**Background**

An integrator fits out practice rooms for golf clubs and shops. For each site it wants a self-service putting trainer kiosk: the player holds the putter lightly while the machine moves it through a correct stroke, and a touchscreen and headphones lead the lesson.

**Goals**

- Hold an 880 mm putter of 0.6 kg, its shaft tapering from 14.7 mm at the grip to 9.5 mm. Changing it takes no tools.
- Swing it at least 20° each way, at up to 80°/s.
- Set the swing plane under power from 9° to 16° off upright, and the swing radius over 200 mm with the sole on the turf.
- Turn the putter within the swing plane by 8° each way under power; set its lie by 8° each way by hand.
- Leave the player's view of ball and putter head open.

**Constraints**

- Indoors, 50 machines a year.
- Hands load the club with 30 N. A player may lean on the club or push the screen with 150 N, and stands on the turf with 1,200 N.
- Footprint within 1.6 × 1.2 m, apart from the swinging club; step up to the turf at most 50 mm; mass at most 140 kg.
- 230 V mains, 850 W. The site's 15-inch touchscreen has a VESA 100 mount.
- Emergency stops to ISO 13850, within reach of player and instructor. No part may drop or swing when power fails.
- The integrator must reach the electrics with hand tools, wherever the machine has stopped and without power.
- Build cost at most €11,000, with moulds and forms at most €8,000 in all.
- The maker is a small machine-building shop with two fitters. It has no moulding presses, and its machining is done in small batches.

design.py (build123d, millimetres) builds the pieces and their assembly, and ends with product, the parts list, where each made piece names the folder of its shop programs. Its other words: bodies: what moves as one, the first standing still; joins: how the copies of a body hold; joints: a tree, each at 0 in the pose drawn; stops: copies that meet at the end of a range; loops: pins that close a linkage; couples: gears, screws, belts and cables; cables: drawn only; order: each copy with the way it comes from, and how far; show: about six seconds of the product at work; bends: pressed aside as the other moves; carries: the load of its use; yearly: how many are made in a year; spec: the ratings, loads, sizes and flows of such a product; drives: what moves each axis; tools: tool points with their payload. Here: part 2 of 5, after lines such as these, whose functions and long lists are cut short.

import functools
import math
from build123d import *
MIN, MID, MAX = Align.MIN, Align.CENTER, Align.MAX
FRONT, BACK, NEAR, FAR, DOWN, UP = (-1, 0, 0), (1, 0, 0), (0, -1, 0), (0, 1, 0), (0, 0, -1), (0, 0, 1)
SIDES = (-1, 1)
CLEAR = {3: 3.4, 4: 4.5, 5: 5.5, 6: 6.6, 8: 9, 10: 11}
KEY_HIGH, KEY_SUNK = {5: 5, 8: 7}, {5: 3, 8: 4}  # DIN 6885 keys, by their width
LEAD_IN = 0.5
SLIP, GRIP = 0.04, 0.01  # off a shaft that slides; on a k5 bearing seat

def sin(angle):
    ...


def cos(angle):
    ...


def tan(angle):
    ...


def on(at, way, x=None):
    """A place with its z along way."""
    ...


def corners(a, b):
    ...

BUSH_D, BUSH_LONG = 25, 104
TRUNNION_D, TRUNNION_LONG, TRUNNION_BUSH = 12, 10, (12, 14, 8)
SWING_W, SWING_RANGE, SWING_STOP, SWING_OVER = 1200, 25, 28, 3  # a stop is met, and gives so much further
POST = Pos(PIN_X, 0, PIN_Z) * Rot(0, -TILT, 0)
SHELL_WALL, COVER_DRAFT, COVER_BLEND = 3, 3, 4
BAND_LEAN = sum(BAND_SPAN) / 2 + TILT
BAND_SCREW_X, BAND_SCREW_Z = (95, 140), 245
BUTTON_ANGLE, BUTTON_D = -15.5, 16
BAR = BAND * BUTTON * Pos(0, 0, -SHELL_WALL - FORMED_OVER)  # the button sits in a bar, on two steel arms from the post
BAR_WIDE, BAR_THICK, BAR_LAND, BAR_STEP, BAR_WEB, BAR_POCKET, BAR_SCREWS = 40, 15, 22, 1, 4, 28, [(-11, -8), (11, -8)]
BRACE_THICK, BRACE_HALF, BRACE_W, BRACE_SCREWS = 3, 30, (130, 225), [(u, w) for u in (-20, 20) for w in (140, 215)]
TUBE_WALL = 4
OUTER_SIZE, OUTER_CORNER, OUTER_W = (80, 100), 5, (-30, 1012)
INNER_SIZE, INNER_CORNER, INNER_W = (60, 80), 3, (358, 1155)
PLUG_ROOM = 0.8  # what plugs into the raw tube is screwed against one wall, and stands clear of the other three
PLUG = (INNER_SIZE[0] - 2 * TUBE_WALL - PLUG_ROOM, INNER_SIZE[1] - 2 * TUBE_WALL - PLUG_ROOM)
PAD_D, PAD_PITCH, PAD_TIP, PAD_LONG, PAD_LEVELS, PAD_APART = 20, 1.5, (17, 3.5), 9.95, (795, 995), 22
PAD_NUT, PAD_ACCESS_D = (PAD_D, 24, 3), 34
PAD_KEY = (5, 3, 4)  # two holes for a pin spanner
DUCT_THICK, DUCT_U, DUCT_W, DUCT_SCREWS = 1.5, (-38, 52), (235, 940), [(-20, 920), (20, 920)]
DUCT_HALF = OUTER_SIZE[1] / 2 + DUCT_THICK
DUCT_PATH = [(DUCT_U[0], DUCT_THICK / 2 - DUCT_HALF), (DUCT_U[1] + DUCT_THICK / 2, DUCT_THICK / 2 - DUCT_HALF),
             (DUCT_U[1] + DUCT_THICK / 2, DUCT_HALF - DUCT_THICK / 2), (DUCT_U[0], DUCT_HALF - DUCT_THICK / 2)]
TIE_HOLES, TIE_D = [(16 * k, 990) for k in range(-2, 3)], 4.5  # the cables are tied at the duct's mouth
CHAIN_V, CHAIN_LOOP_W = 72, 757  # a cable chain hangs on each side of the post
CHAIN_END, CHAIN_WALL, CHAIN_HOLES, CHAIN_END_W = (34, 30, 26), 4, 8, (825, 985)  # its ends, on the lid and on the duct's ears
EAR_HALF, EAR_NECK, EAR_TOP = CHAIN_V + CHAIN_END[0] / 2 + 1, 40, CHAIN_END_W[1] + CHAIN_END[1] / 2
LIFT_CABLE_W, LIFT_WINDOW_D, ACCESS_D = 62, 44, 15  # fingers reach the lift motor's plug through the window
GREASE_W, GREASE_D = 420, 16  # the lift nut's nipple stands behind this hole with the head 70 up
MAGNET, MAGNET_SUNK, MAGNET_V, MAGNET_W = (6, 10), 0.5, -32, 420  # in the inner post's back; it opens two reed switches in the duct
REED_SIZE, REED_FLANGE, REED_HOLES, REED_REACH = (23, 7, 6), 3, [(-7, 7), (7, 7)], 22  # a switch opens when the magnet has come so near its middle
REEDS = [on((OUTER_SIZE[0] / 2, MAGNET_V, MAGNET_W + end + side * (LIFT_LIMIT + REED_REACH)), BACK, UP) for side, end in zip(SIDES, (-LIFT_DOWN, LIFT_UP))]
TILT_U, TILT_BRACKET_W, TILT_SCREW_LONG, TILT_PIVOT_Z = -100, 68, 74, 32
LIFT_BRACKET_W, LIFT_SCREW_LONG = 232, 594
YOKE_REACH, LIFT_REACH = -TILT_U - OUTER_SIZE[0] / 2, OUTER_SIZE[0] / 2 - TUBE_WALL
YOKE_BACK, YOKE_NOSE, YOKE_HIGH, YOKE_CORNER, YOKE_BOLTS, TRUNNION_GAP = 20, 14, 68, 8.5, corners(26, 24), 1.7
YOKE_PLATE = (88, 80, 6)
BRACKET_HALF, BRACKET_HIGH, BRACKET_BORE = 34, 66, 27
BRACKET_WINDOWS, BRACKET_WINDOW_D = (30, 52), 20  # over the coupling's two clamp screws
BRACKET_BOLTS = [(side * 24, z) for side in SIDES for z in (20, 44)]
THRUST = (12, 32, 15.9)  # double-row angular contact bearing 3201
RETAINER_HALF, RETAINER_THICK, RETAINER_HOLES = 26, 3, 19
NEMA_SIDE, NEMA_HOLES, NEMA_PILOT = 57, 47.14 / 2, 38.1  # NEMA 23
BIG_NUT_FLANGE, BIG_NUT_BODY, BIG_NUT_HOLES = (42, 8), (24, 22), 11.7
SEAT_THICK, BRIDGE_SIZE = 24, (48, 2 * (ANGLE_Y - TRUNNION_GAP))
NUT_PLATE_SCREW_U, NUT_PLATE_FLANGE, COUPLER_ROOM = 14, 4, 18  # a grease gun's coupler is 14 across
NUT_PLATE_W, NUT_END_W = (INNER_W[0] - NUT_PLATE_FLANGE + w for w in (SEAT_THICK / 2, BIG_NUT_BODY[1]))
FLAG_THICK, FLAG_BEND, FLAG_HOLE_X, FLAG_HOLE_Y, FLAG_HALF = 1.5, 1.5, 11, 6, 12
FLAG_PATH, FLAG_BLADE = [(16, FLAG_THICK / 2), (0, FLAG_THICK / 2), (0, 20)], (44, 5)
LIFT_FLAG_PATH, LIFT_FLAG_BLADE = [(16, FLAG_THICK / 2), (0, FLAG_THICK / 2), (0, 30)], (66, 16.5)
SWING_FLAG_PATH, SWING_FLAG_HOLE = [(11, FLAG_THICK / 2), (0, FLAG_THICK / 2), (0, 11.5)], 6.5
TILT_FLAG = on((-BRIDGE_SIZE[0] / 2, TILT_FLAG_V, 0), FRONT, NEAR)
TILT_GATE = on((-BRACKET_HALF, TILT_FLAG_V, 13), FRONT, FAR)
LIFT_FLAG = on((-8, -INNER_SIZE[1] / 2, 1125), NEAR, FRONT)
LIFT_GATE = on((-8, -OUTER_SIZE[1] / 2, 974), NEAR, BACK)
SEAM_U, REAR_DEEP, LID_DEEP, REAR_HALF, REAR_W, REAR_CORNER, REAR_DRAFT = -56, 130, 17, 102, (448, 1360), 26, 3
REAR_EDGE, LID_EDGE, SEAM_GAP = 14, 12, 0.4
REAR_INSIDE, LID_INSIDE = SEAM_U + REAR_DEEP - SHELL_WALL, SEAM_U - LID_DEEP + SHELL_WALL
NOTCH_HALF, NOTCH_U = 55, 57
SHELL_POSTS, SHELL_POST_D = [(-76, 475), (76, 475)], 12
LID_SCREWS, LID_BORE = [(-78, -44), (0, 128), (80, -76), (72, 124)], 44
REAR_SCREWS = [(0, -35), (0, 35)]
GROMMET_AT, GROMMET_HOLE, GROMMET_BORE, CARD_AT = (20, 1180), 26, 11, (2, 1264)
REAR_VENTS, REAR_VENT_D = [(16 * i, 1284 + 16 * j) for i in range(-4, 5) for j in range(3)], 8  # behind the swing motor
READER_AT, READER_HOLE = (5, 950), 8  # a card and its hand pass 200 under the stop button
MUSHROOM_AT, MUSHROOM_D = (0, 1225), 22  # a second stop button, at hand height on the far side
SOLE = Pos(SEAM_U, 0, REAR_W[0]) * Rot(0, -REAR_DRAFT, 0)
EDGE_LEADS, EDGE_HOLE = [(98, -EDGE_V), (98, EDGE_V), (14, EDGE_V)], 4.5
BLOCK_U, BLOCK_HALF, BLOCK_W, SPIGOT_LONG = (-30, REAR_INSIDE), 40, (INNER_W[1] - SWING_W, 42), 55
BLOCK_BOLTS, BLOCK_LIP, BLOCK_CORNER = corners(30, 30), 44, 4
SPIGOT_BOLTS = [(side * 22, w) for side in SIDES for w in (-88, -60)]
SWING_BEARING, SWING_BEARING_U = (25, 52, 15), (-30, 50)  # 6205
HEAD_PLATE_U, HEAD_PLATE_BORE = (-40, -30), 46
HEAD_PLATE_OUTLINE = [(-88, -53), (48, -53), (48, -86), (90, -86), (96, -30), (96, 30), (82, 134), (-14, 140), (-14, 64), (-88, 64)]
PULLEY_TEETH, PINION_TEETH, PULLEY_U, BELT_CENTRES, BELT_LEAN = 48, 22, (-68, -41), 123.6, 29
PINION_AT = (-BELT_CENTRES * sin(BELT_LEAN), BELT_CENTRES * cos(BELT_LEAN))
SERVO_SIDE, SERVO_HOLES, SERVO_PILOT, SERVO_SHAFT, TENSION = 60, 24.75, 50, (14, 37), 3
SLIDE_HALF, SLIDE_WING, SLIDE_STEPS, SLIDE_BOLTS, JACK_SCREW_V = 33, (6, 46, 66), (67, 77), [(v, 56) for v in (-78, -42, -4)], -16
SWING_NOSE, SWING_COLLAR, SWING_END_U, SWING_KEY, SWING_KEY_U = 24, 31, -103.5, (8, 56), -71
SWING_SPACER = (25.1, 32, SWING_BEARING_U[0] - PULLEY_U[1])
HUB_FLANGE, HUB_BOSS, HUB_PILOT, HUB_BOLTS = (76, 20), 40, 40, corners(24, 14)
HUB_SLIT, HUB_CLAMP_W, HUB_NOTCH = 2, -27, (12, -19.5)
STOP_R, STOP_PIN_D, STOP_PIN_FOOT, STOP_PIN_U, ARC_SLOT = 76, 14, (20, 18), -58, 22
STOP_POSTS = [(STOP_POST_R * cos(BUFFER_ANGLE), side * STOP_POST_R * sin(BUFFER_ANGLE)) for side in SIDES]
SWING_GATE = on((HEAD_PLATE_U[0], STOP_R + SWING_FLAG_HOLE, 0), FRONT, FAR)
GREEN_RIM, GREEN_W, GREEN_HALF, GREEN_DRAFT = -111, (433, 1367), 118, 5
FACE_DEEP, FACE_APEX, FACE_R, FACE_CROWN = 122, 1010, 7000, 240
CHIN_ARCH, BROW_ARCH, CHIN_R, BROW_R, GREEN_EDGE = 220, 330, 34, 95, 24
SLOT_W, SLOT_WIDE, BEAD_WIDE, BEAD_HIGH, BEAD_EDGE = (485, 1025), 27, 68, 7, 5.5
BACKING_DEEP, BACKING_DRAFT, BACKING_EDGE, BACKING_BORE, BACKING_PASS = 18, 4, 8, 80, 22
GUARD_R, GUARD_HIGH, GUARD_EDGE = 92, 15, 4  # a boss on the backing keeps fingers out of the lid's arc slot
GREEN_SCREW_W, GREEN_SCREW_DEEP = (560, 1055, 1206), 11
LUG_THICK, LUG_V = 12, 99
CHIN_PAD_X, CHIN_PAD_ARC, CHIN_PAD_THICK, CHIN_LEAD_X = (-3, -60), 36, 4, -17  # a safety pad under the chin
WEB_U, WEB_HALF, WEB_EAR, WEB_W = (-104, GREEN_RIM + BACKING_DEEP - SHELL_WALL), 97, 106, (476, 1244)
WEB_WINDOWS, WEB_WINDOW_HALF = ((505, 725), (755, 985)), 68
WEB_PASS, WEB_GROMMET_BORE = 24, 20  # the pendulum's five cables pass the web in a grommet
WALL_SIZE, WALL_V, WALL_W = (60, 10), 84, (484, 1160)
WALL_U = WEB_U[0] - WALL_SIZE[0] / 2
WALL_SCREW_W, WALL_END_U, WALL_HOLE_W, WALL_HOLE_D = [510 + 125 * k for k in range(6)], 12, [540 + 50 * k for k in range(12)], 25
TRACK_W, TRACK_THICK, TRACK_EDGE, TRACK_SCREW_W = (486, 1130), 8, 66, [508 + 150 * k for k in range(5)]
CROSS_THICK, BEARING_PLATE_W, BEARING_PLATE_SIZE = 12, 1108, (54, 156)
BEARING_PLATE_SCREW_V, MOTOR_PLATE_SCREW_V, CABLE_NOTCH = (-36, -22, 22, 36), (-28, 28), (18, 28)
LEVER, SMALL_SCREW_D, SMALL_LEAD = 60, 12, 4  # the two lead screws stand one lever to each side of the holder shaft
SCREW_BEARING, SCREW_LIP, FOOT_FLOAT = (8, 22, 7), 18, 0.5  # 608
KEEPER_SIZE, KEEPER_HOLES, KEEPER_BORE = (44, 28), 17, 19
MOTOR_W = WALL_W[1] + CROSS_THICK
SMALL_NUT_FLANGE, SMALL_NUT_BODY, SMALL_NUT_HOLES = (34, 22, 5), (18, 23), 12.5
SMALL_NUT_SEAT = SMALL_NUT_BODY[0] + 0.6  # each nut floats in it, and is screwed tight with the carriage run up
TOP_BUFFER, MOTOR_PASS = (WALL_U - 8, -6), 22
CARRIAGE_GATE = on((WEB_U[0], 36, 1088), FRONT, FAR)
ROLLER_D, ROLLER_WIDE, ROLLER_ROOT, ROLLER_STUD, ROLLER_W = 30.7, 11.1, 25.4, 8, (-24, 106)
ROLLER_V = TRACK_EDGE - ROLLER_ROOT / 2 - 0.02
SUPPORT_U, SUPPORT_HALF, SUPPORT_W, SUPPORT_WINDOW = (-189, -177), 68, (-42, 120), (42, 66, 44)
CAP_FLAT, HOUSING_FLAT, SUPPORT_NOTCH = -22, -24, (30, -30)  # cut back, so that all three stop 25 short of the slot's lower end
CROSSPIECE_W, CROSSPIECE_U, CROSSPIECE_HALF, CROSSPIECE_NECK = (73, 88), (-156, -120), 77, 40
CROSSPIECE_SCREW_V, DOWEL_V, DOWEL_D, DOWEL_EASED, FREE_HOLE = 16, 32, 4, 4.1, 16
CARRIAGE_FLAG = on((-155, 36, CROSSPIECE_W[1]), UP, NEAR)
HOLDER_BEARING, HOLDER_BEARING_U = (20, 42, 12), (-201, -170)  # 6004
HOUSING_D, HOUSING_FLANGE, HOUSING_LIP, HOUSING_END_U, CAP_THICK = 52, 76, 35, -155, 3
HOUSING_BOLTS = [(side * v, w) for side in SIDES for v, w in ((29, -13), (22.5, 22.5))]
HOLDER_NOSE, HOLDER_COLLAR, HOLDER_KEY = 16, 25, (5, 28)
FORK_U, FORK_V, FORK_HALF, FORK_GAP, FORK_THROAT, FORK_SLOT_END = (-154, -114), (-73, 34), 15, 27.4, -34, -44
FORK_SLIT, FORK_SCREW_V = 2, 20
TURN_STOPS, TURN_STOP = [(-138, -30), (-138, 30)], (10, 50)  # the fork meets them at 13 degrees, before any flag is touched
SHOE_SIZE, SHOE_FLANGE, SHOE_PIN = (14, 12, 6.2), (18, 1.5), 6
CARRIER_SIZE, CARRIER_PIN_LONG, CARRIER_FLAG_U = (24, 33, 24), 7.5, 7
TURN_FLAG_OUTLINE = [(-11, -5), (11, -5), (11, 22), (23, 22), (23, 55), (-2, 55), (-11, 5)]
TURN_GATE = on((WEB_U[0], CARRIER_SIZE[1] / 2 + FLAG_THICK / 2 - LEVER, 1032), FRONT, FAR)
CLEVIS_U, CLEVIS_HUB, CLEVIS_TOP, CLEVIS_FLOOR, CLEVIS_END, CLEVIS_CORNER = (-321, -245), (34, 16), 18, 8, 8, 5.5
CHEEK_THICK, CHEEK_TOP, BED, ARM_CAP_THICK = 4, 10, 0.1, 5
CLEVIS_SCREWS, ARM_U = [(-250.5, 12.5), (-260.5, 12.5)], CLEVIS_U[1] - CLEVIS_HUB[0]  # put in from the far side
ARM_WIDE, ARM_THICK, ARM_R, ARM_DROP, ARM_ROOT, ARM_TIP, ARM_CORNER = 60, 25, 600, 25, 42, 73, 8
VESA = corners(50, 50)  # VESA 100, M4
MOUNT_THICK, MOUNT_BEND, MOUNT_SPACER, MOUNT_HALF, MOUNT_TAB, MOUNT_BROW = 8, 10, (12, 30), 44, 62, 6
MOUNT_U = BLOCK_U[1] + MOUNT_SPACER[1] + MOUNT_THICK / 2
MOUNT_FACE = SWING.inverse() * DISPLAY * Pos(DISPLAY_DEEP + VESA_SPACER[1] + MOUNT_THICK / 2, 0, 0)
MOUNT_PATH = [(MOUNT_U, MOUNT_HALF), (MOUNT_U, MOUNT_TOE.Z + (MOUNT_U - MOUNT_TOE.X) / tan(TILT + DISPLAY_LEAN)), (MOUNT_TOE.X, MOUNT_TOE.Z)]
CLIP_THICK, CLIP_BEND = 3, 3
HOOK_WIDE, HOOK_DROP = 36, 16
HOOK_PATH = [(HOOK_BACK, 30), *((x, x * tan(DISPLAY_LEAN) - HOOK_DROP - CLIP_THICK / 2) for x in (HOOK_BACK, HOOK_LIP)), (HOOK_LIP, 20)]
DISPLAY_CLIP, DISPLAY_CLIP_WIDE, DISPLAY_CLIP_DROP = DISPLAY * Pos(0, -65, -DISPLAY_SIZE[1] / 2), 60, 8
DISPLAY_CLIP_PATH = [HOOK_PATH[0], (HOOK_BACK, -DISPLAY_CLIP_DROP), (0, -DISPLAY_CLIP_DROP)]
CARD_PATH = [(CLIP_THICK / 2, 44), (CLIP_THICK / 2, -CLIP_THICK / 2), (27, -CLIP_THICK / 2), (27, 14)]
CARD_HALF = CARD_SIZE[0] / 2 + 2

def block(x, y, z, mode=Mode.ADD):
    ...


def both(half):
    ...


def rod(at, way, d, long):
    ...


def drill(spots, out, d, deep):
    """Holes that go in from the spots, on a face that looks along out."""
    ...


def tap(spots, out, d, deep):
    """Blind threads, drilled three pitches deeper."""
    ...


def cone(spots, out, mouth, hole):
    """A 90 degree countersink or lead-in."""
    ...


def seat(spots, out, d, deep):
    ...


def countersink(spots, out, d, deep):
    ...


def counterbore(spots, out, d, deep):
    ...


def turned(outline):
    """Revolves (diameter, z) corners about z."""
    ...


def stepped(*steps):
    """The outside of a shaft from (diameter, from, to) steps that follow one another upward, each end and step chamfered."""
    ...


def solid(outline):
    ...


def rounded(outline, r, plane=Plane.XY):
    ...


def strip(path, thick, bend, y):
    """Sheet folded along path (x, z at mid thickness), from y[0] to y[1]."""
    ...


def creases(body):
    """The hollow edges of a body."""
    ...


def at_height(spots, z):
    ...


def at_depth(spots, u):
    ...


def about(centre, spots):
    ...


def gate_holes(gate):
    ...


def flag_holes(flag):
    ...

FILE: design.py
def make_button_bar():
    """Takes the blow on the stop button, whose nut clamps the band to its land."""
    half = OUTER_SIZE[1] / 2
    with BuildPart() as bar:
        block(both(BAR_WIDE / 2), both(half), (-BAR_THICK, -BAR_STEP))
        block(both(BAR_LAND / 2), both(half), (-BAR_STEP, 0))
        drill([(0, 0, 0)], UP, BUTTON_D + 0.2, BAR_THICK)
        drill([(0, 0, -BAR_THICK)], DOWN, BAR_POCKET, BAR_THICK - BAR_WEB)
        for side in SIDES:
            tap([(x, side * half, z) for x, z in BAR_SCREWS], (0, side, 0), 5, 11)
    return bar.part


def make_button_arm():
    """Drawn in u and w."""
    at_bar = lambda spots: [tuple((POST.inverse() * BAR * Pos(x, 0, z)).position)[::2] for x, z in spots]
    half, (low, high) = BAR_WIDE / 2, BRACE_W
    head = at_bar([(half, -2 * BAR_STEP), (-half, -2 * BAR_STEP), (-half, -half)])
    with BuildPart() as arm:
        extrude(rounded([*head, (-BRACE_HALF, low), (BRACE_HALF, low), (BRACE_HALF, high)], 4), amount=BRACE_THICK)
        drill(at_height(BRACE_SCREWS + at_bar(BAR_SCREWS), BRACE_THICK), UP, CLEAR[5], BRACE_THICK)
    return arm.part


@functools.cache
def tub_body(t, deep, edge):
    """Half of the column's head, with its rim at x = 0."""
    way, grow = math.copysign(1, deep), t * tan(REAR_DRAFT)
    with BuildPart() as tub:
        with BuildSketch(Plane.YZ.offset(-way * t)), Locations((0, sum(REAR_W) / 2)):
            RectangleRounded(2 * (REAR_HALF - t + grow), REAR_W[1] - REAR_W[0] - 2 * (t - grow), REAR_CORNER - t + grow)
        extrude(amount=deep, taper=REAR_DRAFT)
        fillet(tub.faces().sort_by(Axis.X)[-1 if deep > 0 else 0].edges(), edge - t)
    return tub.part


def flank(spot, side):
    """A place on the rear shell's side: z out of the wall, y up the post."""
    u, w = spot
    return on((u, side * (REAR_HALF - (u - SEAM_U) * tan(REAR_DRAFT)), w), (sin(REAR_DRAFT), side * cos(REAR_DRAFT), 0), (-side * cos(REAR_DRAFT), sin(REAR_DRAFT), 0))


def make_rear_shell():
    with BuildPart() as shell:
        add(tub_body(0, REAR_DEEP, REAR_EDGE))
        add(tub_body(SHELL_WALL, REAR_DEEP, REAR_EDGE), mode=Mode.SUBTRACT)
        split(bisect_by=Plane.YZ.offset(SEAM_GAP))
        block((-1, NOTCH_U - SEAM_U), both(NOTCH_HALF), (REAR_W[0] - 1, REAR_W[0] + 12), Mode.SUBTRACT)
        drill(at_depth(about((0, SWING_W), REAR_SCREWS) + SHELL_POSTS, REAR_DEEP), BACK, CLEAR[4], SHELL_WALL)
        drill(at_depth(about((0, SWING_W), BLOCK_BOLTS), REAR_DEEP), BACK, MOUNT_SPACER[0] + 2, SHELL_WALL)
        drill(at_depth(REAR_VENTS, REAR_DEEP), BACK, REAR_VENT_D, SHELL_WALL)
        for spot, side, d in ((GROMMET_AT, -1, GROMMET_HOLE), (READER_AT, 1, READER_HOLE), (MUSHROOM_AT, 1, MUSHROOM_D + 0.3)):
            with Locations(Pos(-SEAM_U, 0, 0) * flank(spot, side)):
                Cylinder(d / 2, 4 * SHELL_WALL, mode=Mode.SUBTRACT)
        with Locations(*(Pos(-SEAM_U, 0, 0) * SOLE * Pos(at) for at in EDGE_LEADS)):
            Cylinder(EDGE_HOLE / 2, 4 * SHELL_WALL, mode=Mode.SUBTRACT)
    return shell.part


def chain_screws(end):
    return [(side * CHAIN_V + v, CHAIN_END_W[end]) for side in SIDES for v in both(CHAIN_HOLES)]


def make_rear_lid():
    with BuildPart() as lid:
        add(tub_body(0, -LID_DEEP, LID_EDGE))
        add(tub_body(SHELL_WALL, -LID_DEEP, LID_EDGE), mode=Mode.SUBTRACT)
        with BuildSketch(Plane((-LID_DEEP, 0, SWING_W), x_dir=FAR, z_dir=BACK)):
            Circle(LID_BORE / 2)
            # the stop pin and the pendulum's cables swing in this slot
            SlotArc(Edge.make_circle(STOP_R, start_angle=-90 - SWING_STOP - SWING_OVER, end_angle=SWING_STOP + SWING_OVER), ARC_SLOT)
            with Locations(*LID_SCREWS, *about((0, -SWING_W), SHELL_POSTS + chain_screws(0))):
                Circle(CLEAR[4] / 2)
        extrude(amount=SHELL_WALL, mode=Mode.SUBTRACT)
    return lid.part


def pendulum_plan(t, x, spare=0):
    with BuildSketch(Plane.YZ.offset(x)) as plan:
        with Locations((0, sum(GREEN_W) / 2)):
            Rectangle(2 * (GREEN_HALF + spare - t), 2000)
        for w, r, way in ((GREEN_W[0], CHIN_ARCH, 1), (GREEN_W[1], BROW_ARCH, -1)):
            with BuildSketch(mode=Mode.INTERSECT), Locations((0, w + way * r)):
                Circle(r - t)
                Rectangle(400, 1000, align=(MID, MIN if way > 0 else MAX))
    return plan.sketch


def bead_body(t):
    with BuildPart() as bead:
        with BuildSketch(Plane.YZ.offset(54 - FACE_DEEP)), Locations((0, sum(SLOT_W) / 2)):
            SlotOverall(SLOT_W[1] - SLOT_W[0] - SLOT_WIDE + BEAD_WIDE + 2 - 2 * t, BEAD_WIDE - 2 * t, rotation=90)
        extrude(amount=-70, taper=8)
        with BuildSketch(Plane.XZ):
            with Locations((FACE_R - FACE_DEEP, FACE_APEX)):
                Circle(FACE_R + BEAD_HIGH - t)
            with Locations((0, 800)):
                Rectangle(400, 800, mode=Mode.INTERSECT)
        extrude(amount=50, both=True, mode=Mode.INTERSECT)
        fillet([e for e in bead.edges() if e.bounding_box().max.X < 44 - FACE_DEEP], BEAD_EDGE - t)
    return bead.part


@functools.cache
def green_body(t):
    with BuildPart() as green:
        for w in range(400, 1401, 200):
            with BuildSketch(Plane.XY.offset(w)):
                with Locations((FACE_CROWN - FACE_DEEP + (w - FACE_APEX) ** 2 / (2 * FACE_R), 0)):
                    Circle(FACE_CROWN - t)
                Rectangle(400, 2 * GREEN_HALF + 40, mode=Mode.INTERSECT)
        loft()
        extrude(-pendulum_plan(t - t * tan(GREEN_DRAFT), t, 10).face(), amount=140, taper=GREEN_DRAFT, mode=Mode.INTERSECT)
        for side in SIDES:
            split(bisect_by=Plane((0, side * (GREEN_HALF - t), 0), z_dir=(tan(GREEN_DRAFT), -side, 0)))
        for pick, r in ((max, BROW_R), (min, CHIN_R)):
            across = [e for e in green.edges() if e.center().X < -50 and abs(e.center().Y) < 1 and e.bounding_box().size.Y > 100]
            fillet(pick(across, key=lambda e: e.center().Z), r - t)
        fillet([e for e in green.edges() if e.center().X < -1 and abs(e.center().Y) > 50], GREEN_EDGE - t)
        add(bead_body(t))
    return green.part


GREEN_SCREWS = [on((-GREEN_SCREW_DEEP, side * (GREEN_HALF - GREEN_SCREW_DEEP * tan(GREEN_DRAFT)), w), (-sin(GREEN_DRAFT), side * cos(GREEN_DRAFT), 0)) for side in SIDES for w in GREEN_SCREW_W]
LUGS = [(side * LUG_V, w) for side in SIDES for w in GREEN_SCREW_W]
PASSES = [(0, SWING_W - STOP_R), (STOP_R, SWING_W)]
CHIN = Pos(0, 0, GREEN_W[0]) * Rot(0, GREEN_DRAFT, 0)


def make_green_shell():
    with BuildPart() as shell:
        add(green_body(0))
        add(green_body(SHELL_WALL), mode=Mode.SUBTRACT)
        with BuildSketch(Plane.YZ), Locations((0, sum(SLOT_W) / 2)):
            SlotOverall(SLOT_W[1] - SLOT_W[0], SLOT_WIDE, rotation=90)
        extrude(amount=-2 * FACE_DEEP, mode=Mode.SUBTRACT)
        with Locations(*GREEN_SCREWS):
            Cylinder(CLEAR[4] / 2, 4 * SHELL_WALL, mode=Mode.SUBTRACT)
        with Locations(CHIN * Pos(CHIN_LEAD_X, 0, 0)):
            Cylinder(EDGE_HOLE / 2, 4 * SHELL_WALL, mode=Mode.SUBTRACT)
    return shell.part


@functools.cache
def backing_body(t):
    with BuildPart() as backing:
        extrude(pendulum_plan(t - t * tan(BACKING_DRAFT), -t), amount=BACKING_DEEP, taper=BACKING_DRAFT)
        fillet([e for e in backing.edges() if e.bounding_box().size.X > 10], GREEN_EDGE - t)
        fillet(backing.faces().sort_by(Axis.X)[-1].edges(), BACKING_EDGE - t)
        top = GUARD_R - t + t * tan(BACKING_DRAFT)
        with Locations(on((BACKING_DEEP - t, 0, SWING_W), BACK)):
            Cone(top + GUARD_HIGH * tan(BACKING_DRAFT), top, GUARD_HIGH, align=(MID, MID, MIN))
        fillet(backing.faces().sort_by(Axis.X)[-1].edges(), GUARD_EDGE - t)
        fillet(creases(backing.part), 1 + t)
    return backing.part


def make_backing():
    with BuildPart() as backing:
        add(backing_body(0))
        add(backing_body(SHELL_WALL), mode=Mode.SUBTRACT)
        split(bisect_by=Plane.YZ.offset(SEAM_GAP))
        for spots, d in (([(0, SWING_W)], BACKING_BORE), (PASSES, BACKING_PASS)):
            drill(at_depth(spots, BACKING_DEEP + GUARD_HIGH), BACK, d, SHELL_WALL)
        drill(at_depth(LUGS, BACKING_DEEP), BACK, CLEAR[4], SHELL_WALL)
    return backing.part


# Post

PADS = [on((side * OUTER_SIZE[0] / 2, v, w), (side, 0, 0)) for w in PAD_LEVELS for side in SIDES for v in both(PAD_APART)]
PADS += [on((0, side * OUTER_SIZE[1] / 2, w), (0, side, 0)) for w in PAD_LEVELS for side in SIDES]
BAND_SCREWS = [(x * cos(BAND_LEAN) + BAND_SCREW_Z * sin(BAND_LEAN), BAND_SCREW_Z * cos(BAND_LEAN) - x * sin(BAND_LEAN)) for x in BAND_SCREW_X]
TILT_BOLTS = about((0, TILT_BRACKET_W + TILT_PIVOT_Z), YOKE_BOLTS)
LIFT_BOLTS = [(v, LIFT_BRACKET_W - z) for v, z in BRACKET_BOLTS]
REED_SCREWS = [tuple((reed * Pos(at)).position) for reed in REEDS for at in REED_HOLES]
NUT_PLATE_SCREWS = [(u, INNER_SIZE[1] / 2, NUT_PLATE_W) for u in both(NUT_PLATE_SCREW_U)]


def tube(size, corner, ends):
    with BuildSketch(Plane.XY.offset(ends[0])) as section:
        RectangleRounded(*size, corner)
        offset(amount=-TUBE_WALL, mode=Mode.SUBTRACT)
    extrude(section.sketch, amount=ends[1] - ends[0])


def make_outer_post():
    back, far = OUTER_SIZE[0] / 2, OUTER_SIZE[1] / 2
    with BuildPart() as post:
        tube(OUTER_SIZE, OUTER_CORNER, OUTER_W)
        drill([(0, far, 0)], FAR, BUSH_D, 2 * far)
        with Locations(*PADS):
            Cylinder(PAD_D / 2, TUBE_WALL, align=(MID, MID, MAX), mode=Mode.SUBTRACT)
        drill(at_depth(TILT_BOLTS, -back), FRONT, CLEAR[6], TUBE_WALL)
        drill(at_depth(TILT_BOLTS, back), BACK, ACCESS_D, TUBE_WALL)
        drill(at_depth(LIFT_BOLTS, back), BACK, CLEAR[6], TUBE_WALL)
        drill([(u, far, w) for u, w in BAND_SCREWS + DUCT_SCREWS], FAR, 4, 2 * far)
        drill([(u, far, w) for u, w in BRACE_SCREWS], FAR, 5, 2 * far)
        drill(REED_SCREWS, BACK, 3, TUBE_WALL)
        drill([(0, -far, LIFT_CABLE_W)], NEAR, LIFT_WINDOW_D, TUBE_WALL)
        drill([(0, far, GREASE_W)], FAR, GREASE_D, TUBE_WALL)
        drill(gate_holes(LIFT_GATE), NEAR, 3, TUBE_WALL)
    return post.part


def make_inner_post():
    with BuildPart() as post:
        tube(INNER_SIZE, INNER_CORNER, INNER_W)
        drill(NUT_PLATE_SCREWS, FAR, CLEAR[5], TUBE_WALL)
        drill(at_depth(about((0, SWING_W), SPIGOT_BOLTS), INNER_SIZE[0] / 2), BACK, CLEAR[6], TUBE_WALL)
        drill(flag_holes(LIFT_FLAG), NEAR, 3, TUBE_WALL)
        drill([(INNER_SIZE[0] / 2, MAGNET_V, MAGNET_W)], BACK, MAGNET[0] + 0.1, TUBE_WALL)
    return post.part


PAD_OUTLINE = stepped((PAD_TIP[0], -PAD_LONG, PAD_TIP[1] - PAD_LONG), (PAD_D, PAD_TIP[1] - PAD_LONG, PAD_NUT[2]))


def make_wear_pad():
    """Screwed in until the inner post runs without play, then locked by its nut."""
    with BuildPart() as pad:
        turned(solid(PAD_OUTLINE))
        drill([(x, 0, PAD_NUT[2]) for x in both(PAD_KEY[0])], UP, *PAD_KEY[1:])
    return pad.part


def make_post_cover():
    """Closes a cable duct behind the post, and carries the chains' fixed ends on two ears; y is up the post."""
    low = EAR_TOP - CHAIN_END[1]
    ear = [(DUCT_W[1], EAR_NECK), (low, EAR_NECK), (low, EAR_HALF), (EAR_TOP, EAR_HALF)]
    with BuildPart() as cover:
        strip(DUCT_PATH, DUCT_THICK, DUCT_THICK, DUCT_W)
        extrude(rounded(ear + [(w, -v) for w, v in ear[::-1]], 0, Plane.YZ.offset(DUCT_U[1])), amount=DUCT_THICK)
        drill([(u, w, DUCT_HALF) for u, w in BAND_SCREWS + DUCT_SCREWS], UP, CLEAR[4], 2 * DUCT_HALF)
        drill([(0, PAD_LEVELS[0], DUCT_HALF)], UP, PAD_ACCESS_D, 2 * DUCT_HALF)
        drill([(0, GREASE_W, -DUCT_HALF)], DOWN, GREASE_D + 1, DUCT_THICK)
        drill([(DUCT_U[1], w, v) for v, w in TIE_HOLES], FRONT, TIE_D, DUCT_THICK)
        drill([(DUCT_U[1], w, v) for v, w in chain_screws(1)], FRONT, CLEAR[4], DUCT_THICK)
    return cover.part


def drive_bracket(reach):
    """Thrust bearing at z = 0, coupling inside, gearmotor on top."""
    with BuildPart() as bracket:
        block((-BRACKET_HALF, reach), both(BRACKET_HALF), (0, BRACKET_HIGH))
        fillet(bracket.edges().filter_by(Axis.Z), 3)
        drill([(0, 0, 0)], DOWN, BRACKET_BORE, BRACKET_HIGH)
        seat([(0, 0, 0)], DOWN, THRUST[1], THRUST[2])
        seat([(0, 0, BRACKET_HIGH)], UP, NEMA_PILOT + 0.1, 2.5)
        drill([(-BRACKET_HALF, 0, z) for z in BRACKET_WINDOWS], FRONT, BRACKET_WINDOW_D, BRACKET_HALF)
        tap(at_height(corners(RETAINER_HOLES, RETAINER_HOLES), 0), DOWN, 4, 9)
        tap(at_height(corners(NEMA_HOLES, NEMA_HOLES), BRACKET_HIGH), UP, 5, 10)
    return bracket.part


def make_tilt_bracket():
    """Hangs on trunnions, as the nut's bridge does, so that the screw between them carries thrust alone."""
    with BuildPart() as bracket:
        add(drive_bracket(BRACKET_HALF))
        drill([(0, BRACKET_HALF, TILT_PIVOT_Z)], FAR, 10, 2 * BRACKET_HALF)
        tap(gate_holes(TILT_GATE), FRONT, 3, 7)
    return bracket.part


def make_lift_bracket():
    with BuildPart() as bracket:
        add(drive_bracket(LIFT_REACH))
        tap(at_depth(BRACKET_BOLTS, LIFT_REACH), BACK, 6, 14)
    return bracket.part


def make_tilt_yoke():
    """Bolted to the post's front; the tilt bracket swings between its cheeks."""
    inside = BRACKET_HALF + TRUNNION_GAP
    outside = inside + TRUNNION_BUSH[2]
    with BuildPart() as yoke:
        with BuildSketch(Plane.XY.offset(-YOKE_HIGH / 2)):
            with Locations((YOKE_REACH, 0)):
                RectangleRounded(YOKE_REACH + YOKE_NOSE, 2 * outside, 2, align=(MAX, MID))
            with Locations((YOKE_REACH - YOKE_BACK, 0)):
                RectangleRounded(2 * YOKE_REACH, 2 * inside, YOKE_CORNER, align=(MAX, MID), mode=Mode.SUBTRACT)
        extrude(amount=YOKE_HIGH)
        drill([(0, outside, 0)], FAR, TRUNNION_BUSH[1], 2 * outside)
        tap(at_depth(YOKE_BOLTS, YOKE_REACH), BACK, 6, 14)
    return yoke.part


def make_yoke_plate():
    """Lies inside the post and carries the yoke's pull out to the tube's side walls."""
    wide, high, thick = YOKE_PLATE
    with BuildPart() as plate:
        with BuildSketch():
            RectangleRounded(wide, high, 4)
        extrude(amount=thick)
        countersink(at_height(YOKE_BOLTS, thick), UP, 6, thick)
    return plate.part


def make_thrust_retainer():
    with BuildPart() as retainer:
        with BuildSketch():
            RectangleRounded(2 * RETAINER_HALF, 2 * RETAINER_HALF, 6)
            Circle(BRACKET_BORE / 2, mode=Mode.SUBTRACT)
            with Locations(*corners(RETAINER_HOLES, RETAINER_HOLES)):
                Circle(CLEAR[4] / 2, mode=Mode.SUBTRACT)
        extrude(amount=RETAINER_THICK)
    return retainer.part


def slab(size, at, thick):
    with BuildSketch(Plane.XY.offset(at[2])) as plan, Locations(at[:2]):
        RectangleRounded(*size, 3)
    extrude(plan.sketch, amount=thick)


def nut_seat():
    """Takes a flanged Tr16 nut from +z."""
    seat([(0, 0, SEAT_THICK / 2)], UP, BIG_NUT_BODY[0] + 0.2, SEAT_THICK)
    drill(at_height(corners(BIG_NUT_HOLES, BIG_NUT_HOLES), SEAT_THICK / 2), UP, CLEAR[4], SEAT_THICK)


def make_nut_bridge():
    with BuildPart() as bridge:
        slab(BRIDGE_SIZE, (0, 0, -SEAT_THICK / 2), SEAT_THICK)
        nut_seat()
        for side in SIDES:
            tap([(0, side * BRIDGE_SIZE[1] / 2, 0)], (0, side, 0), 10, 19)
        tap(flag_holes(TILT_FLAG), FRONT, 3, 6)
    return bridge.part


COUPLER_NOTCH = Pos(0, -BIG_NUT_FLANGE[0] / 2 - 1) * RectangleRounded(COUPLER_ROOM, INNER_SIZE[1] / 3, 5, align=(MID, MAX))


def make_nut_plate():
    """The inner post stands on its flange, which is notched above the nut's nipple; -y is the far side."""
    with BuildPart() as plate:
        slab(PLUG, (0, -PLUG_ROOM / 2, -SEAT_THICK / 2), SEAT_THICK)
        slab(INNER_SIZE, (0, 0, SEAT_THICK / 2 - NUT_PLATE_FLANGE), NUT_PLATE_FLANGE)
        extrude(Pos(0, 0, SEAT_THICK / 2) * COUPLER_NOTCH, amount=-NUT_PLATE_FLANGE, mode=Mode.SUBTRACT)
        nut_seat()
        tap([(u, TUBE_WALL - INNER_SIZE[1] / 2, 0) for u in both(NUT_PLATE_SCREW_U)], NEAR, 5, 10)
    return plate.part


def flag(path, blade):
    """A foot with two screws, and a blade that reaches out along y into its gate."""
    reach, foot = blade
    with BuildPart() as piece:
        strip(path, FLAG_THICK, FLAG_BEND, both(FLAG_HALF))
        block(both(FLAG_THICK / 2), (FLAG_HALF, reach), (foot, path[-1][1]))
        drill(flag_holes(Pos(0, 0, FLAG_THICK)), UP, CLEAR[3], FLAG_THICK)
    return piece.part


def make_home_flag():
    return flag(FLAG_PATH, FLAG_BLADE)


def make_lift_flag():
    return flag(LIFT_FLAG_PATH, LIFT_FLAG_BLADE)


def make_swing_flag():
    """Stands in its gate where the pendulum hangs plumb, as it does at each start."""
    with BuildPart() as piece:
        strip(SWING_FLAG_PATH, FLAG_THICK, FLAG_BEND, both(4))
        drill([(SWING_FLAG_HOLE, 0, FLAG_THICK)], UP, CLEAR[3], FLAG_THICK)
    return piece.part


def make_turn_flag():
    with BuildPart() as piece:
        extrude(rounded(TURN_FLAG_OUTLINE, 1.5), amount=FLAG_THICK)
        drill([(x, 0, 0) for x in both(CARRIER_FLAG_U)], DOWN, CLEAR[3], FLAG_THICK)
    return piece.part


# Swing head

SWING_BORE = SWING_BEARING_U[1] + SWING_BEARING[2] + 0.2 - BLOCK_U[0]


def make_head_block():
    """Both swing bearings lie in one bore; the spigot plugs into the inner post."""
    with BuildPart() as head:
        block(BLOCK_U, both(BLOCK_HALF), BLOCK_W)
        with BuildSketch(Plane.XY.offset(BLOCK_W[0])), Locations((PLUG_ROOM / 2, 0)):
            RectangleRounded(*PLUG, BLOCK_CORNER)
        extrude(amount=-SPIGOT_LONG)
        chamfer(head.faces().sort_by(Axis.Z)[0].edges(), LEAD_IN)
        drill([(BLOCK_U[1], 0, 0)], BACK, BLOCK_LIP, BLOCK_U[1])
        seat([(BLOCK_U[0], 0, 0)], FRONT, SWING_BEARING[1], SWING_BORE)
        for u, out in zip(BLOCK_U, (FRONT, BACK)):
            tap(at_depth(BLOCK_BOLTS, u), out, 6, 15)
        tap(at_depth(SPIGOT_BOLTS, INNER_SIZE[0] / 2 - TUBE_WALL), BACK, 6, 14)
        tap(at_depth(REAR_SCREWS, BLOCK_U[1]), BACK, 4, 9)
    return head.part


def make_head_plate():
    """Keeps the front bearing in, and carries the swing motor's slide in its notch."""
    front, thick = HEAD_PLATE_U[0], HEAD_PLATE_U[1] - HEAD_PLATE_U[0]
    with BuildPart() as plate:
        extrude(rounded(HEAD_PLATE_OUTLINE, 8, Plane.YZ.offset(front)), amount=thick)
        counterbore(at_depth(BLOCK_BOLTS, front), FRONT, 6, thick)
        for spots, d in (([(0, 0)], HEAD_PLATE_BORE), (STOP_POSTS, CLEAR[8]), (SLIDE_BOLTS, 6), (LID_SCREWS, 4)):
            drill(at_depth(spots, front), FRONT, d, thick)
        drill(gate_holes(SWING_GATE), FRONT, 3, thick)
    return plate.part


SLIDE_U = (*HEAD_PLATE_U, 2 * HEAD_PLATE_U[1] - HEAD_PLATE_U[0])
SERVO_SCREWS = about(PINION_AT, corners(SERVO_HOLES, SERVO_HOLES))
JACK_SCREW = (sum(SLIDE_U[1:]) / 2, JACK_SCREW_V)


def make_motor_slide():
    """Carries the swing motor. With the rear shell off, its three bolts are eased, and a jack screw on the head block tensions the belt."""
    (front, middle, back), (end, low, high) = SLIDE_U, SLIDE_WING
    (near, far), top = (PINION_AT[0] + v for v in both(SLIDE_HALF)), PINION_AT[1] + SLIDE_HALF
    with BuildPart() as slide:
        extrude(rounded([(near, low), (end, low), (end, high), (far, high), (far, top), (near, top)], 5.5, Plane.YZ.offset(front)), amount=back - front)
        block((front, middle), (near, end), (low, SLIDE_STEPS[0]), Mode.SUBTRACT)
        block((middle, back), (near, end), (SLIDE_STEPS[1], top), Mode.SUBTRACT)
        seat([(middle, *PINION_AT)], BACK, SERVO_PILOT + 0.1, middle - front)
        counterbore(at_depth(SERVO_SCREWS, front), FRONT, 5, middle - front)
        with BuildSketch(Plane.YZ.offset(middle)), Locations(*SLIDE_BOLTS):
            SlotCenterToCenter(2 * TENSION, CLEAR[6], rotation=90)
        extrude(amount=back - middle, mode=Mode.SUBTRACT)
        drill([(*JACK_SCREW, high)], UP, 5, high - low)
    return slide.part


def key_seat(d, key, z):
    """A DIN 6885 seat toward +x in a shaft along z."""
    wide, long = key
    with BuildSketch(Plane.YZ.offset(d / 2 - KEY_SUNK[wide])) as slot, Locations((0, z)):
        SlotOverall(long, wide, rotation=90)
    extrude(slot.sketch, amount=wide, mode=Mode.SUBTRACT)


def keyway_top(d, key):
    return d / 2 + KEY_HIGH[key[0]] - KEY_SUNK[key[0]] + 0.3

SWING_SEAT, SWING_STEP_U = SWING_BEARING[0] + GRIP, PULLEY_U[1] + 2
SWING_SHAFT_OUTLINE = stepped((SWING_NOSE - 0.02, SWING_END_U, PULLEY_U[1]), (SWING_SEAT, SWING_STEP_U, SWING_BEARING_U[0] + SWING_BEARING[2]),
                              (SWING_COLLAR, SWING_BEARING_U[0] + SWING_BEARING[2], SWING_BEARING_U[1]), (SWING_SEAT, SWING_BEARING_U[1], SWING_BEARING_U[1] + SWING_BEARING[2] + 1))
SWING_SPACER_OUTLINE = stepped((SWING_SPACER[1], 0, SWING_SPACER[2]))
HUB_OUTLINE = stepped((HUB_PILOT - SLIP, *WEB_U), (HUB_FLANGE[0], WEB_U[1], WEB_U[1] + HUB_FLANGE[1]), (HUB_BOSS, WEB_U[1] + HUB_FLANGE[1], PULLEY_U[0]))
HUB_CLAMP_U = WEB_U[1] + HUB_FLANGE[1] / 2


def make_swing_shaft():
    with BuildPart() as shaft:
        turned(solid(SWING_SHAFT_OUTLINE))
        key_seat(SWING_NOSE, SWING_KEY, SWING_KEY_U)
        tap([(0, 0, SWING_END_U)], DOWN, 10, 22)
    return shaft.part


def make_swing_spacer():
    """The hub screw clamps hub, pulley, spacer and front bearing against the shaft's collar."""
    with BuildPart() as spacer:
        turned(solid(SWING_SPACER_OUTLINE))
        seat([(0, 0, SWING_SPACER[2])], UP, SWING_SPACER[0], SWING_SPACER[2])
    return spacer.part


def make_swing_hub():
    """Keyed, and clamped shut on 36 of the shaft. Four bolts hold the whole pendulum to it; to change the belt, pendulum, hub and lid come off."""
    ends, rim = (WEB_U[0], PULLEY_U[0]), HUB_FLANGE[0] / 2
    with BuildPart() as hub:
        turned(solid(HUB_OUTLINE))
        seat([(0, 0, ends[1])], UP, SWING_NOSE, ends[1] - ends[0])
        cone([(0, 0, ends[0])], DOWN, SWING_NOSE + 2 * LEAD_IN, SWING_NOSE)
        block((0, keyway_top(SWING_NOSE, SWING_KEY)), both(SWING_KEY[0] / 2), ends, Mode.SUBTRACT)
        block(both(HUB_SLIT / 2), (-rim, 0), ends, Mode.SUBTRACT)
        block((HUB_NOTCH[0], rim), (-rim, HUB_NOTCH[1]), ends, Mode.SUBTRACT)
        for d, deep in ((CLEAR[8], rim), (8, 2 * rim)):
            drill([(rim, HUB_CLAMP_W, HUB_CLAMP_U)], BACK, d, deep)
        drill(at_height(HUB_BOLTS, WEB_U[1]), DOWN, 6, HUB_FLANGE[1])
    return hub.part


def make_shell_post():
    long = REAR_INSIDE - LID_INSIDE
    with BuildPart() as post:
        rod((0, 0, 0), UP, SHELL_POST_D, long)
        tap([(0, 0, 0)], DOWN, 4, 9)
        tap([(0, 0, long)], UP, 4, 9)
    return post.part


def make_display_mount():
    """A flat arm on four spacers behind the head, with a tab bent to the display's lean."""
    half, (outer, inner) = MOUNT_HALF, (MOUNT_FACE.position.Y + v for v in both(MOUNT_TAB))
    outline = [(half, half), (-half, half), (-2 * half, MOUNT_BROW), (outer, MOUNT_BROW), (outer, -200), (inner, -200), (inner, -half), (half, -half)]
    with BuildPart() as mount:
        strip(MOUNT_PATH, MOUNT_THICK, MOUNT_BEND, (outer, half))
        extrude(rounded(outline, 6, Plane.YZ), amount=2 * MOUNT_U, mode=Mode.INTERSECT)
        drill(at_depth(BLOCK_BOLTS, MOUNT_U + MOUNT_THICK), BACK, CLEAR[6], 2 * MOUNT_THICK)
        with Locations(*(MOUNT_FACE * on(spot, BACK) for spot in at_depth(VESA, 0))):
            Cylinder(CLEAR[4] / 2, 2 * MOUNT_THICK, mode=Mode.SUBTRACT)
    return mount.part


def make_headphone_hook():
    with BuildPart() as hook:
        strip(HOOK_PATH, CLIP_THICK, CLIP_BEND, both(HOOK_WIDE / 2))
    return hook.part


def make_display_clip():
    with BuildPart() as clip:
        strip(DISPLAY_CLIP_PATH, CLIP_THICK, CLIP_BEND, both(DISPLAY_CLIP_WIDE / 2))
    return clip.part


def make_card_holder():
    with BuildPart() as holder:
        strip(CARD_PATH, CLIP_THICK, CLIP_BEND, both(CARD_HALF))
    return holder.part


def make_card_cheek():
    """Closes one end of the card holder."""
    (_, back), _, _, (lip, front) = CARD_PATH
    with BuildPart() as cheek:
        extrude(rounded([(0, -CLIP_THICK), (lip + CLIP_THICK / 2, -CLIP_THICK), (lip + CLIP_THICK / 2, front), (CLIP_THICK, back), (0, back)], 1), amount=CLIP_THICK)
    return cheek.part


# Pendulum

WALL_SCREWS = [(side * WALL_V, w) for side in SIDES for w in WALL_SCREW_W]
CROSS_SCREWS = [(v, BEARING_PLATE_W + CROSS_THICK / 2) for v in BEARING_PLATE_SCREW_V] + [(v, MOTOR_W - CROSS_THICK / 2) for v in MOTOR_PLATE_SCREW_V]
END_SCREWS = corners(WALL_END_U, WALL_V)
LEAD_SCREWS = [(0, v) for v in both(LEVER)]
KEEPER_SCREWS = [(u, v) for v in both(LEVER) for u in both(KEEPER_HOLES)]
STEPPER_SCREWS = [spot for centre in LEAD_SCREWS for spot in about(centre, corners(NEMA_HOLES, NEMA_HOLES))]


def make_web():
    thick = WEB_U[1] - WEB_U[0]
    edge = [(WEB_HALF, WEB_W[0]), *(spot for w in GREEN_SCREW_W for spot in ((WEB_HALF, w - 24), (WEB_EAR, w - 10), (WEB_EAR, w + 10), (WEB_HALF, w + 24))), (WEB_HALF - 12, WEB_W[1])]
    with BuildPart() as web:
        extrude(rounded(edge + [(-v, w) for v, w in edge[::-1]], 10, Plane.YZ), amount=thick)
        with BuildSketch(Plane.YZ):
            for low, high in WEB_WINDOWS:
                with Locations((0, (low + high) / 2)):
                    RectangleRounded(2 * WEB_WINDOW_HALF, high - low, 20)
        extrude(amount=thick, mode=Mode.SUBTRACT)
        seat([(thick, 0, SWING_W)], BACK, HUB_PILOT, thick)
        countersink(at_depth(PASSES[1:], 0), FRONT, 8, thick)
        countersink(at_depth(WALL_SCREWS + CROSS_SCREWS, thick), BACK, 5, thick)
        for spots, d in ((about((0, SWING_W), HUB_BOLTS), CLEAR[6]), (PASSES[:1], WEB_PASS), (LUGS, CLEAR[4])):
            drill(at_depth(spots, thick), BACK, d, thick)
        drill([(0, v, w) for gate in (CARRIAGE_GATE, TURN_GATE) for _, v, w in gate_holes(gate)], FRONT, 3, thick)
    return web.part


def make_side_wall():
    deep, thick = WALL_SIZE
    with BuildPart() as wall:
        block(both(deep / 2), both(thick / 2), WALL_W)
        drill([(0, thick / 2, w) for w in WALL_HOLE_W], FAR, WALL_HOLE_D, thick)
        tap([(deep / 2, 0, w) for w in WALL_SCREW_W], BACK, 5, 10)
        tap([(-deep / 2, 0, w) for w in TRACK_SCREW_W], FRONT, 5, 10)
        for w, out in zip(WALL_W, (DOWN, UP)):
            tap([(u, 0, w) for u in both(WALL_END_U)], out, 5, 11)
    return wall.part


def end_plate():
    with BuildSketch() as plan:
        RectangleRounded(WALL_SIZE[0], 2 * WALL_V + WALL_SIZE[1] + 4, 3)
    extrude(plan.sketch, amount=CROSS_THICK)


def make_foot_plate():
    """The lead screws' lower bearings float in it; it is screwed tight with the carriage run down, which lines it up."""
    with BuildPart() as plate:
        end_plate()
        drill(at_height(LEAD_SCREWS, CROSS_THICK), UP, SCREW_LIP, CROSS_THICK)
        seat(at_height(LEAD_SCREWS, CROSS_THICK), UP, SCREW_BEARING[1], SCREW_BEARING[2] + FOOT_FLOAT)
        counterbore(at_height(END_SCREWS, 0), DOWN, 5, CROSS_THICK)
        drill([(0, 0, 0)], DOWN, 5, CROSS_THICK)
    return plate.part


def make_motor_plate():
    with BuildPart() as plate:
        end_plate()
        seat(at_height(LEAD_SCREWS, CROSS_THICK), UP, NEMA_PILOT + 0.1, CROSS_THICK)
        counterbore(at_height(END_SCREWS, CROSS_THICK), UP, 5, CROSS_THICK)
        drill(at_height(STEPPER_SCREWS, CROSS_THICK), UP, 4, CROSS_THICK)
        drill([(-8, 0, CROSS_THICK)], UP, MOTOR_PASS, CROSS_THICK)
        tap([(WALL_SIZE[0] / 2, v, CROSS_THICK / 2) for v in MOTOR_PLATE_SCREW_V], BACK, 5, 10)
    return plate.part


def make_bearing_plate():
    """Both lead screws hang from it."""
    back, half, (deep, wide) = WALL_SIZE[0] / 2, BEARING_PLATE_SIZE[1] / 2, CABLE_NOTCH
    edge = [(back - BEARING_PLATE_SIZE[0], half), (back, half), (back, wide / 2), (back - deep, wide / 2)]
    with BuildPart() as plate:
        extrude(rounded(edge + [(u, -v) for u, v in edge[::-1]], 6), amount=CROSS_THICK)
        drill(at_height(LEAD_SCREWS, CROSS_THICK), UP, SCREW_LIP, CROSS_THICK)
        seat(at_height(LEAD_SCREWS, CROSS_THICK), UP, *SCREW_BEARING[1:])
        drill(at_height(KEEPER_SCREWS, CROSS_THICK), UP, 4, CROSS_THICK)
        drill([(TOP_BUFFER[0] - WALL_U, TOP_BUFFER[1], CROSS_THICK)], UP, 5, CROSS_THICK)
        tap([(back, v, CROSS_THICK / 2) for v in BEARING_PLATE_SCREW_V], BACK, 5, 10)
    return plate.part


def make_bearing_keeper():
    with BuildPart() as keeper:
        with BuildSketch():
            RectangleRounded(*KEEPER_SIZE, 5)
            Circle(KEEPER_BORE / 2, mode=Mode.SUBTRACT)
            with Locations(*((u, 0) for u in both(KEEPER_HOLES))):
                Circle(CLEAR[4] / 2, mode=Mode.SUBTRACT)
        extrude(amount=RETAINER_THICK)
    return keeper.part


def make_shell_lug():
    """Stands on the web at x = 0, and meets the green shell's drafted side."""
    rim = GREEN_RIM - WEB_U[0]
    side = lambda deep: GREEN_HALF - SHELL_WALL - deep * tan(GREEN_DRAFT) - LUG_V
    with BuildPart() as lug:
        extrude(rounded([(0, -8), (0, 7), (rim - 2, side(2)), (rim - 20, side(20)), (rim - 20, -8)], 1), amount=LUG_THICK / 2, both=True)
        tap([(0, 0, 0)], BACK, 4, 10.5)
        with Locations(Pos(rim, -LUG_V, -GREEN_SCREW_W[-1]) * GREEN_SCREWS[-1]):
            Cylinder(2, 60, mode=Mode.SUBTRACT)
    return lug.part


STOP_PIN_OUTLINE = stepped((STOP_PIN_FOOT[0], 0, STOP_PIN_FOOT[1]), (STOP_PIN_D, STOP_PIN_FOOT[1], STOP_PIN_U - WEB_U[1]))


def make_stop_pin():
    with BuildPart() as pin:
        turned(solid(STOP_PIN_OUTLINE))
        tap([(0, 0, STOP_PIN_U - WEB_U[1])], UP, 3, 6)
        tap([(0, 0, 0)], DOWN, 8, 15)
        drill([(STOP_PIN_D, 0, 24)], BACK, 4.5, 2 * STOP_PIN_D)  # for a tommy bar
    return pin.part


# Carriage and holder

ROLLERS = [(side * ROLLER_V, w) for side in SIDES for w in ROLLER_W]
CROSSPIECE_SCREWS = [(v, sum(CROSSPIECE_W) / 2) for v in both(CROSSPIECE_SCREW_V)]
DOWELS = [(v, sum(CROSSPIECE_W) / 2) for v in both(DOWEL_V)]


def make_support_plate():
    front, thick = SUPPORT_U[0], SUPPORT_U[1] - SUPPORT_U[0]
    with BuildPart() as plate:
        with BuildSketch(Plane.YZ.offset(front)):
            with Locations((0, sum(SUPPORT_W) / 2)):
                RectangleRounded(2 * SUPPORT_HALF, SUPPORT_W[1] - SUPPORT_W[0], 12)
            with Locations((0, sum(SUPPORT_WINDOW[:2]) / 2)):
                RectangleRounded(2 * SUPPORT_WINDOW[2], SUPPORT_WINDOW[1] - SUPPORT_WINDOW[0], 8, mode=Mode.SUBTRACT)
            with Locations((0, SUPPORT_NOTCH[1])):
                RectangleRounded(2 * SUPPORT_NOTCH[0], SUPPORT_HALF, 8, align=(MID, MAX), mode=Mode.SUBTRACT)
        extrude(amount=thick)
        seat([(front, 0, 0)], FRONT, HOUSING_D, thick)
        for spots, d in ((HOUSING_BOLTS, 5), (ROLLERS, ROLLER_STUD), (CROSSPIECE_SCREWS, CLEAR[6]), (DOWELS[:1], DOWEL_D), (DOWELS[1:], DOWEL_EASED)):
            drill(at_depth(spots, front), FRONT, d, thick)
    return plate.part


def make_crosspiece():
    """Rests on the carriage screw's nut; the turn screw passes it freely."""
    (front, back), (low, high) = CROSSPIECE_U, CROSSPIECE_W
    edge = [(SUPPORT_U[1], CROSSPIECE_NECK), (front, CROSSPIECE_NECK), (front, CROSSPIECE_HALF), (back, CROSSPIECE_HALF)]
    with BuildPart() as piece:
        with BuildSketch(Plane.XY.offset(low)) as plan:
            add(rounded(edge + [(u, -v) for u, v in edge[::-1]], 0))
            fillet(plan.vertices().filter_by_position(Axis.X, front - 1, front + 1), 6)
        extrude(amount=high - low)
        seat([(WALL_U, LEVER, low)], DOWN, SMALL_NUT_SEAT, high - low)
        drill([(WALL_U, LEVER + v, low) for v in both(SMALL_NUT_HOLES)], DOWN, 4, high - low)
        drill([(WALL_U, -LEVER, low)], DOWN, FREE_HOLE, high - low)
        tap(at_height(TURN_STOPS, low), DOWN, 5, 10)
        tap(flag_holes(CARRIAGE_FLAG), UP, 3, 6)
        tap(at_depth(CROSSPIECE_SCREWS, SUPPORT_U[1]), FRONT, 6, 15)
        drill(at_depth(DOWELS, SUPPORT_U[1]), FRONT, DOWEL_D, 10)
        drill(at_depth(DOWELS, SUPPORT_U[1]), FRONT, DOWEL_D - 0.2, 12)
    return piece.part


HOUSING_OUTLINE = stepped((HOUSING_FLANGE, HOLDER_BEARING_U[0], SUPPORT_U[0]), (HOUSING_D - SLIP, SUPPORT_U[0], HOUSING_END_U))
HOUSING_BORE = HOLDER_BEARING_U[1] + HOLDER_BEARING[2] + 0.2 - HOLDER_BEARING_U[0]
HOLDER_SEAT = HOLDER_BEARING[0] + GRIP
HOLDER_SHAFT_OUTLINE = stepped((HOLDER_NOSE - 0.02, ARM_U + 1, CLEVIS_U[1]), (HOLDER_BEARING[0] - 1, CLEVIS_U[1], HOLDER_BEARING_U[0] - 2),
                               (HOLDER_SEAT, HOLDER_BEARING_U[0] - 2, HOLDER_BEARING_U[0] + HOLDER_BEARING[2]),
                               (HOLDER_COLLAR, HOLDER_BEARING_U[0] + HOLDER_BEARING[2], HOLDER_BEARING_U[1]), (HOLDER_SEAT, HOLDER_BEARING_U[1], FORK_U[0]), (HOLDER_NOSE - 0.02, *FORK_U))
HOLDER_KEY_U = (sum(FORK_U) / 2, (ARM_U + 1 + CLEVIS_U[1]) / 2)


def make_holder_housing():
    with BuildPart() as housing:
        turned(solid(HOUSING_OUTLINE))
        block(both(HOUSING_FLANGE), (-HOUSING_FLANGE, HOUSING_FLAT), (HOLDER_BEARING_U[0], SUPPORT_U[0] + LEAD_IN), Mode.SUBTRACT)
        drill([(0, 0, HOUSING_END_U)], UP, HOUSING_LIP, HOUSING_BORE)
        seat([(0, 0, HOLDER_BEARING_U[0])], DOWN, HOLDER_BEARING[1], HOUSING_BORE)
        drill(at_height(HOUSING_BOLTS, HOLDER_BEARING_U[0]), DOWN, CLEAR[5], SUPPORT_U[0] - HOLDER_BEARING_U[0])
    return housing.part


def make_holder_cap():
    with BuildPart() as cap:
        with BuildSketch() as plan:
            Circle(HOUSING_FLANGE / 2)
            with Locations((0, CAP_FLAT)):
                Rectangle(HOUSING_FLANGE, HOUSING_FLANGE, align=(MID, MAX), mode=Mode.SUBTRACT)
            fillet(plan.vertices().group_by(Axis.Y)[0], 3)
            Circle(HOUSING_LIP / 2, mode=Mode.SUBTRACT)
            with Locations(*HOUSING_BOLTS):
                Circle(CLEAR[5] / 2, mode=Mode.SUBTRACT)
        extrude(amount=CAP_THICK)
    return cap.part


def make_holder_shaft():
    with BuildPart() as shaft:
        turned(solid(HOLDER_SHAFT_OUTLINE))
        for u in HOLDER_KEY_U:
            key_seat(HOLDER_NOSE, HOLDER_KEY, u)
    return shaft.part


def make_fork():
    """Keyed and clamped on the holder shaft; the turn nut's two shoes slide in its prongs."""
    with BuildPart() as fork:
        block(FORK_U, FORK_V, both(FORK_HALF))
        with BuildSketch(Plane.XY.offset(-FORK_HALF)), Locations((WALL_U, FORK_THROAT)):
            RectangleRounded(FORK_GAP, 80, 7, align=(MID, MAX))
        extrude(amount=2 * FORK_HALF, mode=Mode.SUBTRACT)
        with BuildSketch(Plane.YZ.offset(FORK_U[0])), Locations((FORK_SLOT_END, 0)):
            RectangleRounded(60, SHOE_SIZE[1], 5, align=(MAX, MID))
        extrude(amount=FORK_U[1] - FORK_U[0], mode=Mode.SUBTRACT)
        seat([(FORK_U[0], 0, 0)], FRONT, HOLDER_NOSE, FORK_U[1] - FORK_U[0])
        block(FORK_U, (-keyway_top(HOLDER_NOSE, HOLDER_KEY), 0), both(HOLDER_KEY[0] / 2), Mode.SUBTRACT)
        block(FORK_U, (0, FORK_V[1]), both(FORK_SLIT / 2), Mode.SUBTRACT)
        drill([(WALL_U, FORK_SCREW_V, FORK_HALF)], UP, CLEAR[6], FORK_HALF)
        drill([(WALL_U, FORK_SCREW_V, -FORK_HALF)], DOWN, 6, FORK_HALF)
    return fork.part


def make_nut_carrier():
    deep, wide, high = CARRIER_SIZE
    with BuildPart() as carrier:
        Box(deep, wide, high)
        rod((-deep / 2 - CARRIER_PIN_LONG, 0, 0), BACK, SHOE_PIN - SLIP, deep + 2 * CARRIER_PIN_LONG)
        chamfer([e for k in (0, -1) for e in carrier.faces().sort_by(Axis.X)[k].edges()], LEAD_IN)
        seat([(0, 0, -high / 2)], DOWN, SMALL_NUT_SEAT, high)
        tap([(0, v, -high / 2) for v in both(SMALL_NUT_HOLES)], DOWN, 4, 9)
        tap([(u, wide / 2, 0) for u in both(CARRIER_FLAG_U)], FAR, 3, 4.5)
    return carrier.part


def make_shoe():
    """Pivots on the nut carrier; its flange keeps it in the prong."""
    (long, wide, high), (flange, thick) = SHOE_SIZE, SHOE_FLANGE
    with BuildPart() as shoe:
        block(both(long / 2), both(flange / 2), (0, thick))
        block(both(long / 2), both((wide - SLIP) / 2), (thick, thick + high))
        seat([(0, 0, thick + high)], UP, SHOE_PIN, thick + high)
    return shoe.part


CHANNEL = Pos(ARM_U, 0) * RectangleRounded(2 * (ARM_U - CLEVIS_U[0]), ARM_WIDE + 2 * BED, CLEVIS_CORNER, align=(MAX, MID))
